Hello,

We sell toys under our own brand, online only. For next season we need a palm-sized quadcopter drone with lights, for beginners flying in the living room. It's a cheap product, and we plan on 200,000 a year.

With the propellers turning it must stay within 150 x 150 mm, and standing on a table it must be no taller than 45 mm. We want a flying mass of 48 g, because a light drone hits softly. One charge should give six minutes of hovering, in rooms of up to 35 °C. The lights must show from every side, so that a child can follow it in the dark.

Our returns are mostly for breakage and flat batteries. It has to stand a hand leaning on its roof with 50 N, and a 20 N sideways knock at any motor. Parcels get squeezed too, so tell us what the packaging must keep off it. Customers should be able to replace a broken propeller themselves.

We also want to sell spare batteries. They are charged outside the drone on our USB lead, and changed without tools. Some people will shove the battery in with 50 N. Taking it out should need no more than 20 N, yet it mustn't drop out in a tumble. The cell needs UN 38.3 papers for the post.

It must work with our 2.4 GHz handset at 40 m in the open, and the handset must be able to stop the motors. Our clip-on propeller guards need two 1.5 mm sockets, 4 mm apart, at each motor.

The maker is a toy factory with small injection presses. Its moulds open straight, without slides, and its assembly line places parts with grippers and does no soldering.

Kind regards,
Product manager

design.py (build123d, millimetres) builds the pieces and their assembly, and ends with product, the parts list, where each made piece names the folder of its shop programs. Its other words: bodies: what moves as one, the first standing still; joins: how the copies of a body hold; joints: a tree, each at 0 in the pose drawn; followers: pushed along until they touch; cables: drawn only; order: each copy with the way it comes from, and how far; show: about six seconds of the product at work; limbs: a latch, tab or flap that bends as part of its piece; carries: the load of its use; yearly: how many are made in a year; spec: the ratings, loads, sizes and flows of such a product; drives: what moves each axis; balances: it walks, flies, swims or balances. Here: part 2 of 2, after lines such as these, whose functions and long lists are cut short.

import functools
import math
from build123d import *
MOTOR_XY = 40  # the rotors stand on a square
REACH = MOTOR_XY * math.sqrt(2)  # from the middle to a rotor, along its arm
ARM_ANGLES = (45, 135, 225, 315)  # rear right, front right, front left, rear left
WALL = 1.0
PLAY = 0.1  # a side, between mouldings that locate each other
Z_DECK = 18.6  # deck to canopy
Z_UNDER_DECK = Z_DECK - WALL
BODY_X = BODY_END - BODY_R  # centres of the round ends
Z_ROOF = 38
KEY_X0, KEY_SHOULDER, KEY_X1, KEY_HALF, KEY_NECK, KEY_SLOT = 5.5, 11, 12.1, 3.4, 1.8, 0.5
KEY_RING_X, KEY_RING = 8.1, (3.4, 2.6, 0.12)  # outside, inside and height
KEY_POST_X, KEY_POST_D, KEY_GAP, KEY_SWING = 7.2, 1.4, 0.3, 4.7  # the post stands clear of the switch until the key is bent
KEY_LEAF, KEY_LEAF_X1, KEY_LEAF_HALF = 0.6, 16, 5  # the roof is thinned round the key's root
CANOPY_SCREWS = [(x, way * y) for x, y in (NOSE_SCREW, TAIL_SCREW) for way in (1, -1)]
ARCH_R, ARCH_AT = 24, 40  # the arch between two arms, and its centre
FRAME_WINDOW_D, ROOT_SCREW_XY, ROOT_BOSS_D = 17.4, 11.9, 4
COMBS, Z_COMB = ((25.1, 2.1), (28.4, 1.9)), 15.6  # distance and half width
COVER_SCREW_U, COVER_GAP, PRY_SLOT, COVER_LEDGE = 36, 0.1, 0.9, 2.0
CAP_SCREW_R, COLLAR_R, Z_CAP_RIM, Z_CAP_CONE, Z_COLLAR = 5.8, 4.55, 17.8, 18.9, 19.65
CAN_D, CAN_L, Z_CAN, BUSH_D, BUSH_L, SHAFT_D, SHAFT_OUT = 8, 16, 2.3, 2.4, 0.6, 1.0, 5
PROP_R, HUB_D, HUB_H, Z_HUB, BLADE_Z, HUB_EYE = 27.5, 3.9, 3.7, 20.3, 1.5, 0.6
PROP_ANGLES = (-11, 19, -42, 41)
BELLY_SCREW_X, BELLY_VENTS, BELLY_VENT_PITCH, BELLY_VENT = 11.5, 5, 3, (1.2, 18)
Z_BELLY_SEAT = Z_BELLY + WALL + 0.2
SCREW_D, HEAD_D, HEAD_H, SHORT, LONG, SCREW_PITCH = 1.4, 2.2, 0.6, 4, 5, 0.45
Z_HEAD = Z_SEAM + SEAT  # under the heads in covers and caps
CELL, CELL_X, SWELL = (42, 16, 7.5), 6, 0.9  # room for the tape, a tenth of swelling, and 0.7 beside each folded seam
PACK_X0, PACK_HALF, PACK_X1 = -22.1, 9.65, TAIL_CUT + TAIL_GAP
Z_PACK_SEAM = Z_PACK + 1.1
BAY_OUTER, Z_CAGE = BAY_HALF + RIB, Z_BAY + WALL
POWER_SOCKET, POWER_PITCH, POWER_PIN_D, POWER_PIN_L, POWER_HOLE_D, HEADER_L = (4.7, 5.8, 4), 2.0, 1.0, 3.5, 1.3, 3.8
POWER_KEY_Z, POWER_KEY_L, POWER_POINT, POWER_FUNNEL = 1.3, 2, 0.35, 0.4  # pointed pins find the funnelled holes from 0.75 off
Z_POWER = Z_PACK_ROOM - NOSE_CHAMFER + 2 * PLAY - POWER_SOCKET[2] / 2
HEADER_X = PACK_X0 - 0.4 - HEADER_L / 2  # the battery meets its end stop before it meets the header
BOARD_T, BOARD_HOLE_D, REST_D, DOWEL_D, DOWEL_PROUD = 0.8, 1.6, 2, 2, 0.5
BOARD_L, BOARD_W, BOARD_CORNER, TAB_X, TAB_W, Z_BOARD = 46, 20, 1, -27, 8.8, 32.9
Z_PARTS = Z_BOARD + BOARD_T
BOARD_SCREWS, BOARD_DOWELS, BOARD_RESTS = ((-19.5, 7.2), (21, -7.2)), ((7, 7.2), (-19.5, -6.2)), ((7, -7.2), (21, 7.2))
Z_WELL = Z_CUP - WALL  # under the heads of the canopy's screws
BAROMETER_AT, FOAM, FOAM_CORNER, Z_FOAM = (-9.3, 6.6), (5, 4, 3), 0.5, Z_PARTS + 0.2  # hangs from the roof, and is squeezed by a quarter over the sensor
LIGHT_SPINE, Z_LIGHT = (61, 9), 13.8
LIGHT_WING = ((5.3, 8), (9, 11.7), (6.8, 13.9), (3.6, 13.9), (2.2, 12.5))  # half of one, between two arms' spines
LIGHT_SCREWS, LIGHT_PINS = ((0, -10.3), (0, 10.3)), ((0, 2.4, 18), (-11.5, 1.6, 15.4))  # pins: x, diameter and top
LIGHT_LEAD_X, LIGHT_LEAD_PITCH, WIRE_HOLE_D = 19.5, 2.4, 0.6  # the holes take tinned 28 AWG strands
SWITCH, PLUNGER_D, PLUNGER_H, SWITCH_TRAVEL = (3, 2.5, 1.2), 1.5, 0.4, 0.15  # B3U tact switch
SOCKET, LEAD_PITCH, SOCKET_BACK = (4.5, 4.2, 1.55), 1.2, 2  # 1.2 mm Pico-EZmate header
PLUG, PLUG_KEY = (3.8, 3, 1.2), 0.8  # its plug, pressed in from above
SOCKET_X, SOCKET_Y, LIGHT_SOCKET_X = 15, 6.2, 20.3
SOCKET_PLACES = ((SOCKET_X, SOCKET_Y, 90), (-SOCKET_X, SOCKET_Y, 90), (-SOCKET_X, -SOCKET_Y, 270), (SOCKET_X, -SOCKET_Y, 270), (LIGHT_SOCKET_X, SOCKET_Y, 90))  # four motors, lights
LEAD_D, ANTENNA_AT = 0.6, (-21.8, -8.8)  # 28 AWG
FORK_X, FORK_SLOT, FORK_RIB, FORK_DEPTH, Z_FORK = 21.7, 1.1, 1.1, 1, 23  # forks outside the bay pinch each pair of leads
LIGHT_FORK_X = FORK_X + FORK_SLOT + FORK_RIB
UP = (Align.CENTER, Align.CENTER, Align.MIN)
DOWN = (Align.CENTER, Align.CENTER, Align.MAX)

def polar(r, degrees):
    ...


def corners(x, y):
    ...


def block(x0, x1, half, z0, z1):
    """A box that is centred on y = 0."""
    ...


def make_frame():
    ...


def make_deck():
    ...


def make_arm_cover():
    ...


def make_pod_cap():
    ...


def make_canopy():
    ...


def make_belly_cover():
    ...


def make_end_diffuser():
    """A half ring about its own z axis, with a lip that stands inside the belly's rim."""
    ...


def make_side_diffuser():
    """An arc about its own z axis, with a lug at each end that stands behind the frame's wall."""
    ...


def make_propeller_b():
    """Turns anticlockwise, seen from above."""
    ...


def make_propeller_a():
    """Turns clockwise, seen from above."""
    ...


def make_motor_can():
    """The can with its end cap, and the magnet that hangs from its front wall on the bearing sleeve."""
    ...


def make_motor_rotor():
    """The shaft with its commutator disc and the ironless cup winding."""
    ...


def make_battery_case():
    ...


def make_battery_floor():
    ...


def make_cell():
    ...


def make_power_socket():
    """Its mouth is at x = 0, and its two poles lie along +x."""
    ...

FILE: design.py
def make_power_header():
    """Hangs under the flight board, whose underside is z = 0."""
    drop = Z_BOARD - Z_POWER
    with BuildPart() as header:
        Box(HEADER_L, POWER_SOCKET[1], drop + POWER_SOCKET[2] / 2, align=DOWN)
        with GridLocations(0, POWER_PITCH, 1, 2):
            Cylinder(POWER_PIN_D / 2, BOARD_T + 0.7, align=UP)
        with BuildSketch(Plane.YZ.offset(HEADER_L / 2)), Locations((0, -drop)), GridLocations(POWER_PITCH, 0, 2, 1):
            Circle(POWER_PIN_D / 2)
        extrude(amount=POWER_PIN_L)
        chamfer(header.edges().group_by(Axis.X)[-1], POWER_POINT)
        with BuildSketch(Plane.YZ.offset(HEADER_L / 2)), Locations((POWER_PITCH, POWER_KEY_Z - drop)):  # the key enters after the pins
            Rectangle(0.7, 0.6)
        extrude(amount=POWER_KEY_L)
    return header.part


# Boards and what stands on them


def flight_board_outline():
    with BuildSketch() as outline:
        RectangleRounded(BOARD_L, BOARD_W, BOARD_CORNER)
        with Locations((TAB_X + 4, 0)):
            RectangleRounded(8, TAB_W, BOARD_CORNER)
        fillet([v for v in outline.vertices() if abs(v.X + BOARD_L / 2) < 0.01 and abs(v.Y) < TAB_W], 0.5)
    return outline.sketch


def light_board_outline():
    with BuildSketch() as outline:
        Rectangle(*LIGHT_SPINE)
        wing = [*LIGHT_WING, *[(-x, y) for x, y in LIGHT_WING[::-1]]]
        Polygon(*wing, *[(-x, -y) for x, y in wing], align=None)
        fillet(outline.vertices(), BOARD_CORNER)
    return outline.sketch


def make_flight_board():
    with BuildPart() as board:
        extrude(flight_board_outline(), BOARD_T)
        with BuildSketch():
            with Locations(*BOARD_SCREWS):
                Circle(BOARD_HOLE_D / 2)
            with Locations(*BOARD_DOWELS):
                Circle(DOWEL_D / 2 + PLAY)
            with Locations((HEADER_X, 0)), GridLocations(0, POWER_PITCH, 1, 2):
                Circle(POWER_HOLE_D / 2)
        extrude(amount=BOARD_T, mode=Mode.SUBTRACT)
    return board.part


def make_light_board():
    with BuildPart() as board:
        extrude(light_board_outline(), BOARD_T)
        with Locations(*LIGHT_SCREWS):
            Hole(BOARD_HOLE_D / 2)
        for x, d, _ in LIGHT_PINS:
            with Locations((x, 0)):
                Hole(d / 2 + PLAY)
        with Locations((LIGHT_LEAD_X, 0)), GridLocations(0, LIGHT_LEAD_PITCH, 1, 2):
            Hole(WIRE_HOLE_D / 2)
    return board.part


def make_barometer_foam():
    with BuildPart() as foam:
        with BuildSketch():
            RectangleRounded(FOAM[0], FOAM[1], FOAM_CORNER)
        extrude(amount=FOAM[2])
    return foam.part


def plug_room(grow=0.0):
    """The plug's outline in its socket: a body and two keys near its rear end."""
    mouth, (length, width, height) = SOCKET[0] - SOCKET_BACK, PLUG
    z0, z1 = SOCKET[2] - height, SOCKET[2]
    return block(mouth - length, mouth, width / 2 + grow, z0, z1).fuse(block(mouth - length + WALL, mouth - length + WALL + PLUG_KEY, SOCKET[1] / 2, z0 + height / 2, z1))


def make_lead_socket():
    """A tray that is open above; the leads leave toward +x."""
    length, width, height = SOCKET
    with BuildPart() as socket:
        add(block(-SOCKET_BACK, length - SOCKET_BACK, width / 2, 0, height))
        add(plug_room(), mode=Mode.SUBTRACT)
    return socket.part


def make_lead_plug():
    """Drawn where it sits in its socket."""
    with BuildPart() as plug:
        add(plug_room(0.02))
    return plug.part


def make_switch_body():
    with BuildPart() as body:
        Box(*SWITCH, align=UP)
        with Locations((0, 0, SWITCH[2])):
            Cylinder(PLUNGER_D / 2 + 0.03, 0.6 + SWITCH_TRAVEL, align=DOWN, mode=Mode.SUBTRACT)
    return body.part


def make_switch_plunger():
    with BuildPart() as plunger:
        with Locations((0, 0, SWITCH[2] + PLUNGER_H)):
            Cylinder(PLUNGER_D / 2, PLUNGER_H + 0.6, align=DOWN)
    return plunger.part


def make_screw(length):
    with BuildPart() as screw:
        Cylinder(HEAD_D / 2, HEAD_H, align=UP)
        fillet(screw.edges().sort_by(Axis.Z)[-1], 0.25)
        Cylinder(SCREW_D / 2, length, align=DOWN)
        chamfer(screw.edges().sort_by(Axis.Z)[0], 0.3)
        with Locations((0, 0, HEAD_H)), PolarLocations(0, 2, angular_range=180):
            Box(1.3, 0.3, 0.45, align=DOWN, mode=Mode.SUBTRACT)
    return screw.part


ARMS = [Rot(0, 0, angle) for angle in ARM_ANGLES]
PODS = [arm * Pos(REACH, 0, 0) for arm in ARMS]
ROTORS = corners(MOTOR_XY, MOTOR_XY)
SOCKETS = [Location((x, y, Z_PARTS), (0, 0, turn)) for x, y, turn in SOCKET_PLACES]

if __name__ == "__main__":
    arm_cover, pod_cap, end_diffuser, side_diffuser = make_arm_cover(), make_pod_cap(), make_end_diffuser(), make_side_diffuser()
    propeller_a, propeller_b, motor_can, motor_rotor = make_propeller_a(), make_propeller_b(), make_motor_can(), make_motor_rotor()
    lead_socket, lead_plug, short_screw, long_screw = make_lead_socket(), make_lead_plug(), make_screw(SHORT), make_screw(LONG)
    hubs = [Location((x, y, Z_HUB), (0, 0, angle)) for (x, y), angle in zip(ROTORS, PROP_ANGLES)]
    assembly = Compound(children=[
        Location() * make_frame(),  # Frame-1
        Location() * make_deck(),  # Deck-1
        Location() * make_canopy(),  # Canopy-1
        Location() * make_belly_cover(),  # Belly cover-1
        *[arm * arm_cover for arm in ARMS],  # Arm cover
        *[pod * pod_cap for pod in PODS],  # Pod cap
        *[Rot(0, 0, way) * Pos(BODY_X, 0, 0) * end_diffuser for way in (180, 0)],  # End diffuser
        *[Rot(0, 0, way) * Pos(-ARCH_AT, 0, 0) * side_diffuser for way in (90, 270)],  # Side diffuser
        *[pod * Pos(0, 0, Z_CAN) * motor_can for pod in PODS[0::2]],  # Motor A can
        *[pod * Pos(0, 0, Z_CAN) * motor_can for pod in PODS[1::2]],  # Motor B can
        *[pod * Pos(0, 0, Z_CAN) * motor_rotor for pod in PODS[0::2]],  # Motor A rotor
        *[pod * Pos(0, 0, Z_CAN) * motor_rotor for pod in PODS[1::2]],  # Motor B rotor
        *[hub * propeller_a for hub in hubs[0::2]],  # Propeller A
        *[hub * propeller_b for hub in hubs[1::2]],  # Propeller B
        Location((0, 0, Z_BOARD)) * make_flight_board(),  # Flight board-1
        Location((0, 0, Z_LIGHT)) * make_light_board(),  # Light board-1
        Location((*BAROMETER_AT, Z_FOAM)) * make_barometer_foam(),  # Barometer foam-1
        Location((KEY_POST_X, 0, Z_PARTS)) * make_switch_body(),  # Switch body-1
        Location((KEY_POST_X, 0, Z_PARTS)) * make_switch_plunger(),  # Switch plunger-1
        Location((HEADER_X, 0, Z_BOARD)) * make_power_header(),  # Power header-1
        *[place * lead_socket for place in SOCKETS],  # Lead socket
        *[place * lead_plug for place in SOCKETS],  # Lead plug
        Location() * make_battery_case(),  # Battery case-1
        Location() * make_battery_floor(),  # Battery floor-1
        Location((CELL_X, 0, Z_PACK_SEAM)) * make_cell(),  # Cell-1
        Location((PACK_X0, 0, Z_POWER)) * make_power_socket(),  # Power socket-1
        *[arm * Pos(COVER_SCREW_U, 0, Z_HEAD) * short_screw for arm in ARMS],  # Short screw
        *[pod * Pos(-CAP_SCREW_R, 0, Z_HEAD) * short_screw for pod in PODS],  # Short screw
        *[Pos(x, y, Z_LIGHT + BOARD_T) * short_screw for x, y in LIGHT_SCREWS],  # Short screw
        *[Pos(x, y, Z_PARTS) * short_screw for x, y in BOARD_SCREWS],  # Short screw
        *[Location((x, y, Z_WELL), (180, 0, 0)) * long_screw for x, y in CANOPY_SCREWS],  # Long screw
        *[Location((x, 0, Z_BELLY_SEAT), (180, 0, 0)) * long_screw for x in (-BELLY_SCREW_X, BELLY_SCREW_X)],  # Long screw
        *[Pos(x, y, Z_DECK) * long_screw for x, y in corners(ROOT_SCREW_XY, ROOT_SCREW_XY)],  # Long screw
    ])


def riser(fork, socket, side):
    """A lead's way up through a fork outside the bay's wall, and over the flight board's edge to its plug."""
    x, y, pole = fork + side * FORK_SLOT / 4, BAY_OUTER + 0.4, socket + side * LEAD_PITCH / 2
    mouth, z = SOCKET_Y + SOCKET[0] - SOCKET_BACK, Z_PARTS + SOCKET[2] - PLUG[2] / 2
    bend = y - mouth
    over = [((pole, mouth + out, z - bend + up), (0, -up, out)) for out, up in (polar(bend, angle) for angle in (0, 45, 90))]
    return [((x, y, Z_UNDER_DECK), (0, 0, 1)), ((x, y, Z_FORK + side * LEAD_D / 2), (0, 0, 1)), *over]


def motor_lead(k, side):
    """One lead of motor k: from the inboard side of the end cap, up the pod, along the arm's floor through the combs, round the end of the arch's wall, and up."""
    sx, sy = (math.copysign(1, c) for c in ROTORS[k])
    on_arm = lambda u, v, z: ((u + v) / math.sqrt(2), (u - v) / math.sqrt(2), z)
    apart, z = -side * FORK_SLOT / 4, 14.2
    u, v = polar(2.2, 190 + 14 * side)
    way = [(on_arm(*at), on_arm(*heading)) for at, heading in (
        ((REACH + u, v, Z_CAN), (-1, 1.6, -1.3)), ((REACH - 3.3 + 0.4 * apart, 1.3 + 1.4 * apart, 1.8), (-1, 1.5, 0.3)), ((REACH - 5.7, 3.2 + apart, 6), (-0.6, 0.1, 1)),
        ((REACH - 11, 2.2 + apart, 9.6), (-1, 0, 0.9)), ((43, 2.1 + apart, 12.6), (-1, 0, 0.45)), ((COVER_SCREW_U, 2.1 + apart, z), (-1, 0, 0.05)),
        ((COMBS[1][0], 2.45 + apart, z), (-1, 0.07, 0)), ((COMBS[0][0], 2.7 + apart, z), (-1, 0.12, 0)))]
    for angle, height in ((160, 14.4), (215, 14.6), (270, 14.8), (325, 14.7)):
        dx, dy = polar(2.5 - apart, angle)
        way.append(((17.1 + dx, 7.7 + dy, height), (-dy, dx, 0)))
    way += [((20.9 - 1.2 * apart, 8.9, 14.8), (0.55, 1, 0.2)), *riser(FORK_X, SOCKET_X, side)]
    return [["frame", [sx * p[0], sy * p[1], p[2]], [sx * d[0], sy * d[1], d[2]]] for p, d in way]


def light_lead(side):
    """One lead from the light board, behind the lamps and up outside the bay."""
    way = [((LIGHT_LEAD_X, -side * LIGHT_LEAD_PITCH / 2, Z_LIGHT + BOARD_T), (0.6, 0.7, 1)), ((21 + 0.3 * side, 4, 15.5), (0.2, 1, -0.1)), ((23.1 + 0.3 * side, 8.7, 14.8), (0.4, 1, 0.1))]
    return [["frame", list(p), list(d)] for p, d in way + riser(LIGHT_FORK_X, LIGHT_SOCKET_X, side)]


def antenna():
    """A stiff quarter-wave wire that leaves the board's front corner and curves down through the empty nose, clear of planes and cell."""
    way = [((*ANTENNA_AT, Z_PARTS), (-1, 0, 0.9)), ((-26.5, -8.9, 33.9), (-1, 0.2, -0.3)), ((-33, -4, 30.5), (-0.6, 1, -0.6)), ((-35.2, 2, 25.5), (0, 1, -1)), ((-32.8, 7.3, 19.3), (0.5, 0.7, -1))]
    return [["frame", list(p), list(d)] for p, d in way]


def cell_lead(side):
    """One lead from the cell's protection board, under the shield, up to the power socket."""
    y = side * 1.2
    return [["frame", [CELL_X - CELL[0] / 2, y, Z_PACK_SEAM + 0.8], [-1, 0, 0]], ["frame", [PACK_X0 + POWER_SOCKET[0] - 1.1, y, Z_POWER - POWER_SOCKET[2] / 2], [-0.3, 0, 1]]]


def names(piece, first, last):
    return [f"{piece}-{n}" for n in range(first, last + 1)]


def moulded(folder, material="ABS", finish="black plastic"):
    return {"folder": folder, "material": material, "finish": finish}


def tapping_screw(length):
    return {"bought": f"self-tapping pan head screw {SCREW_D} x {length}, cross recess No. 00", "material": "steel", "finish": "blackened steel",
            "threads": [{"male": True, "d": SCREW_D, "pitch": -SCREW_PITCH, "from": [0, 0, 0], "to": [0, 0, -length]}]}


ABOVE, BELOW = [0, 0, 1], [0, 0, -1]
ROTOR_NAMES = ("rear right rotor", "front right rotor", "front left rotor", "rear left rotor")
HANDS = [("AB"[k % 2], k // 2 + 1) for k in range(4)]  # A turns clockwise, B anticlockwise
CANS, SHAFTS, PROPELLERS = ([pattern.format(*hand) for hand in HANDS] for pattern in ("Motor {} can-{}", "Motor {} rotor-{}", "Propeller {}-{}"))
MOTORS = {hand: f"816 coreless DC motor 8 x 16, shaft 1 x 5, 3.7 V 1.7 A, 0.7 ohm, 47000 rpm free, {way}" for hand, way in (("A", "clockwise"), ("B", "anticlockwise"))}
LEAD_COLOURS = (("red", "blue"), ("white", "black"))  # red and white are plus, and lie on VBAT
PLUS_SIDE = (-1, 1, -1, 1)  # whether a motor socket's VBAT pole is its outer or its inner one
MILKY = "#b4e8ff translucent plastic"
spin = lambda turns: {name: 360 * turns * (1 if k % 2 else -1) for k, name in enumerate(ROTOR_NAMES)}

product = {
    "name": "Mini LED quadcopter",
    "yearly": 200000,
    "pieces": {
        "Frame": moulded("frame"),
        "Deck": moulded("deck"),
        "Canopy": moulded("canopy"),
        "Belly cover": moulded("belly_cover"),
        "Arm cover": moulded("arm_cover"),
        "Pod cap": moulded("pod_cap"),
        "End diffuser": moulded("end_diffuser", "PC", MILKY),
        "Side diffuser": moulded("side_diffuser", "PC", MILKY),
        "Propeller A": moulded("propeller_a", "PP"),
        "Propeller B": moulded("propeller_b", "PP"),
        "Battery case": moulded("battery_case"),
        "Battery floor": moulded("battery_floor"),
        "Flight board": {"folder": "flight_board", "material": "FR4", "finish": "black plastic"},
        "Light board": {"folder": "light_board", "material": "FR4", "finish": "white plastic"},
        "Barometer foam": {"folder": "barometer_foam", "material": "foam", "finish": "dark grey foam"},
        **{f"Motor {hand} can": {"bought": name, "material": "steel", "finish": "nickel", "grams": 2.35} for hand, name in MOTORS.items()},
        **{f"Motor {hand} rotor": {"bought": name, "finish": "steel", "grams": 0.55} for hand, name in MOTORS.items()},
        "Cell": {"bought": "LiPo pouch cell 3.7 V 400 mAh 30C, 42 x 16 x 7.5, with protection board and thermistor", "finish": "aluminium", "grams": 10},
        "Power socket": {"bought": "keyed battery socket, 2 funnelled poles for 1.0 mm pins, 2.0 mm pitch, 9 A, 15 A peak", "material": "PA6", "finish": "white plastic", "grams": 0.2},
        "Power header": {"bought": "keyed right-angle battery header, 2 pointed 1.0 mm pins, 2.0 mm pitch, 9 A, 15 A peak", "material": "PA6", "finish": "black plastic", "grams": 0.3},
        "Lead socket": {"bought": "Pico-EZmate header 78171-0002, 2 poles, 1.2 mm pitch, 3 A", "material": "PA6", "finish": "white plastic", "grams": 0.04},
        "Lead plug": {"bought": "Pico-EZmate crimp plug 78172-0002, 2 poles, 1.2 mm pitch, 3 A on 28 AWG", "material": "PA6", "finish": "black plastic", "grams": 0.02},
        "Switch body": {"bought": "tact switch B3U-1000P, 1.5 N, 12 V 50 mA", "finish": "steel", "grams": 0.02},
        "Switch plunger": {"bought": "tact switch B3U-1000P, 1.5 N, 12 V 50 mA", "finish": "black plastic", "grams": 0.005},
        "Short screw": tapping_screw(SHORT),
        "Long screw": tapping_screw(LONG),
    },
    "bodies": {"frame": ["Frame-1"], **{name: [shaft, propeller] for name, shaft, propeller in zip(ROTOR_NAMES, SHAFTS, PROPELLERS)}, "plunger": ["Switch plunger-1"]},
    "joins": [
        *[[can, "Frame-1", "press"] for can in CANS],
        *[[can, cap, "press"] for can, cap in zip(CANS, names("Pod cap", 1, 4))],
        *[[propeller, shaft, "press"] for propeller, shaft in zip(PROPELLERS, SHAFTS)],
        *[[part, "Flight board-1", "solder"] for part in ("Switch body-1", "Power header-1", *names("Lead socket", 1, 5))],
        *[[plug, socket, "press"] for plug, socket in zip(names("Lead plug", 1, 5), names("Lead socket", 1, 5))],  # a friction lock that unplugs
        ["Barometer foam-1", "Canopy-1", "glue"],  # by its adhesive back, which faces away from the sensor
        ["Cell-1", "Battery floor-1", "glue"],  # double-sided tape
        ["Battery floor-1", "Battery case-1", "weld"],  # ultrasonic
        ["Battery floor-1", "Deck-1", "snap"],  # the deck's leaf bends; a pull of 10 to 15 N draws the battery out for charging
    ],
    "joints": [
        *[{"name": name, "type": "hinge", "on": "frame", "moves": name, "at": [x, y, Z_HUB], "axis": ABOVE} for name, (x, y) in zip(ROTOR_NAMES, ROTORS)],
        {"name": "switch", "type": "slide", "on": "frame", "moves": "plunger", "at": [KEY_POST_X, 0, Z_PARTS], "axis": ABOVE, "range": [-SWITCH_TRAVEL, 0]},
    ],
    "limbs": [{"name": "key", "of": "Canopy-1", "box": [[KEY_X0, -KEY_HALF, Z_PARTS], [KEY_SHOULDER, KEY_HALF, Z_ROOF + 2 * KEY_RING[2]]],
               "at": [KEY_X1, 0, Z_ROOF - KEY_LEAF / 2], "axis": [0, -1, 0], "range": [0, KEY_SWING]}],  # it bends all along its leaf, and on until the switch bottoms
    "followers": [{"joint": "switch", "between": ["Switch plunger-1", "key"], "toward": 1}],
    # Direct drive, warm and on a half-charged cell: 1.0 mN m at 22,000 rpm gives about 20 g of thrust; 0.67 mN m hovering, 1.8 mN m at the current limit
    "drives": [{"joint": name, "by": [can, shaft], "rated": 0.001, "peak": 0.0018, "speed": 22000 * 6, "brake": False} for name, can, shaft in zip(ROTOR_NAMES, CANS, SHAFTS)],
    "balances": True,
    "carries": [{"on": ["Canopy-1"], "newtons": 50}],  # a hand that leans on the roof
    # Rails
    #   VBAT, 3.7 V, 3.4 A hovering, 7.9 A at full throttle on a fresh cell and 11.3 A with all motors at their peak: cell (12 A), two 22 AWG leads, power socket and
    #     header J6 (9 A, 15 A peak), the flight board's planes
    #   +2V8, 2.8 V, 40 mA: filter R12 and C2, regulator U5, for controller U1, radio U2, gyro U3 and barometer U4; it holds down to 2.9 V of VBAT,
    #     and full throttle on a half-charged cell leaves 3.05 V
    # Loads and inputs
    #   rear right, front right, front left and rear left motor, 1.7 A each and 2.8 A peak: MOSFETs Q1 to Q4 (5 A), sockets J1 to J4 (3 A), two 28 AWG leads each
    #   each motor's current: a 12 milliohm shunt and a filter on an input of its own. The controller trims the pulses to 2.8 A, and cuts all motors when
    #     one takes three quarters of the stall current of its pulses for 0.2 s, which warms a jammed winding by 8 K; a free one takes half of it, 2.1 A at most
    #   the cell's voltage: divider R7 and R8 with capacitor C18
    #   sixteen side-view LEDs, 180 mA: MOSFET Q5, whose pulses make up for the cell's sag, socket J5, two 28 AWG leads to the light board
    #   key: switch SW1 on the controller's wake-up pin; on a long press or the handset's stop key the firmware turns all gates off, and resistors hold them there
    #   gyro and barometer: I2C on the board; radio: SPI on the board, a 50 ohm line to the front corner, and a wire antenna in the nose
    "cables": [
        *[{"d": LEAD_D, "finish": f"{colour} plastic", "through": motor_lead(k, side)} for k in range(4) for side, colour in zip((PLUS_SIDE[k], -PLUS_SIDE[k]), LEAD_COLOURS[k % 2])],
        *[{"d": LEAD_D, "finish": f"{colour} plastic", "through": light_lead(side)} for side, colour in ((-1, "red"), (1, "black"))],
        *[{"d": 1.0, "finish": f"{colour} plastic", "through": cell_lead(side)} for side, colour in ((1, "red"), (-1, "black"))],
        {"d": LEAD_D, "finish": "grey plastic", "through": antenna()},
    ],
    "order": [
        {"put": ["Frame-1"]},
        {"put": ["Light board-1"], "from": ABOVE, "travel": 15},
        {"put": names("Short screw", 9, 10), "from": ABOVE, "travel": 15},
        {"put": names("Side diffuser", 1, 2), "from": ABOVE, "travel": 15},
        *[{"put": [can, shaft], "from": ABOVE, "travel": 25} for can, shaft in zip(CANS, SHAFTS)],  # leads inboard; they are then pressed down into the combs
        {"put": ["Deck-1"], "from": ABOVE, "travel": 20},  # the leads are then pressed into its forks
        {"put": names("Long screw", 7, 10), "from": ABOVE, "travel": 20},
        {"put": names("Arm cover", 1, 4), "from": ABOVE, "travel": 15},
        {"put": names("Pod cap", 1, 4), "from": ABOVE, "travel": 15},
        {"put": names("Short screw", 1, 8), "from": ABOVE, "travel": 15},
        {"group": "controller", "steps": [
            {"put": ["Flight board-1"]},
            {"put": ["Switch body-1", "Switch plunger-1"], "from": ABOVE, "travel": 10},
            {"put": names("Lead socket", 1, 5), "from": ABOVE, "travel": 10},
            {"put": ["Power header-1"], "from": BELOW, "travel": 10}]},
        {"put": ["@controller"], "from": ABOVE, "travel": 20},
        {"put": names("Short screw", 11, 12), "from": ABOVE, "travel": 15},
        {"put": names("Lead plug", 1, 5), "from": ABOVE, "travel": 10},
        {"group": "hood", "steps": [{"put": ["Canopy-1"]}, {"put": ["Barometer foam-1"], "from": BELOW, "travel": 25}]},
        {"put": ["@hood"], "from": ABOVE, "travel": 25},
        {"put": names("Long screw", 1, 4), "from": BELOW, "travel": 35},
        {"group": "belly", "steps": [{"put": ["Belly cover-1"]}, {"put": names("End diffuser", 1, 2), "from": ABOVE, "travel": 10}]},
        {"put": ["@belly"], "from": BELOW, "travel": 20},
        {"put": names("Long screw", 5, 6), "from": BELOW, "travel": 15},
        {"put": PROPELLERS, "from": ABOVE, "travel": 20},  # until the shafts bottom; the ring on each pod's floor backs the motor's end cap
        {"group": "battery", "steps": [
            {"put": ["Battery case-1"]},
            {"put": ["Power socket-1"], "from": BELOW, "travel": 15},
            {"put": ["Cell-1"], "from": BELOW, "travel": 15},
            {"put": ["Battery floor-1"], "from": BELOW, "travel": 15}]},
        {"put": ["@battery"], "from": [1, 0, 0], "travel": 65},
    ],
    "show": [
        {"move": {"key": KEY_SWING}, "seconds": 0.4},
        {"move": {"key": 0}, "light": True, "seconds": 0.6},
        {"move": spin(2), "seconds": 1.5},
        {"move": spin(14), "seconds": 3.5, "steady": True},
    ],
    "spec": {"grams": 48, "size": [None, None, Z_ROOF], "volts": 3.7, "watts": 11, "run_hours": 0.1,
             "loads": [{"on": "Frame-1", "newtons": 20, "way": [1, -1, 0], "at": [-MOTOR_XY, -MOTOR_XY, 11]},  # a knock on a pod
                       {"on": "Battery case-1", "newtons": 50, "way": [-1, 0, 0]}]},  # a thumb that drives the battery home
}
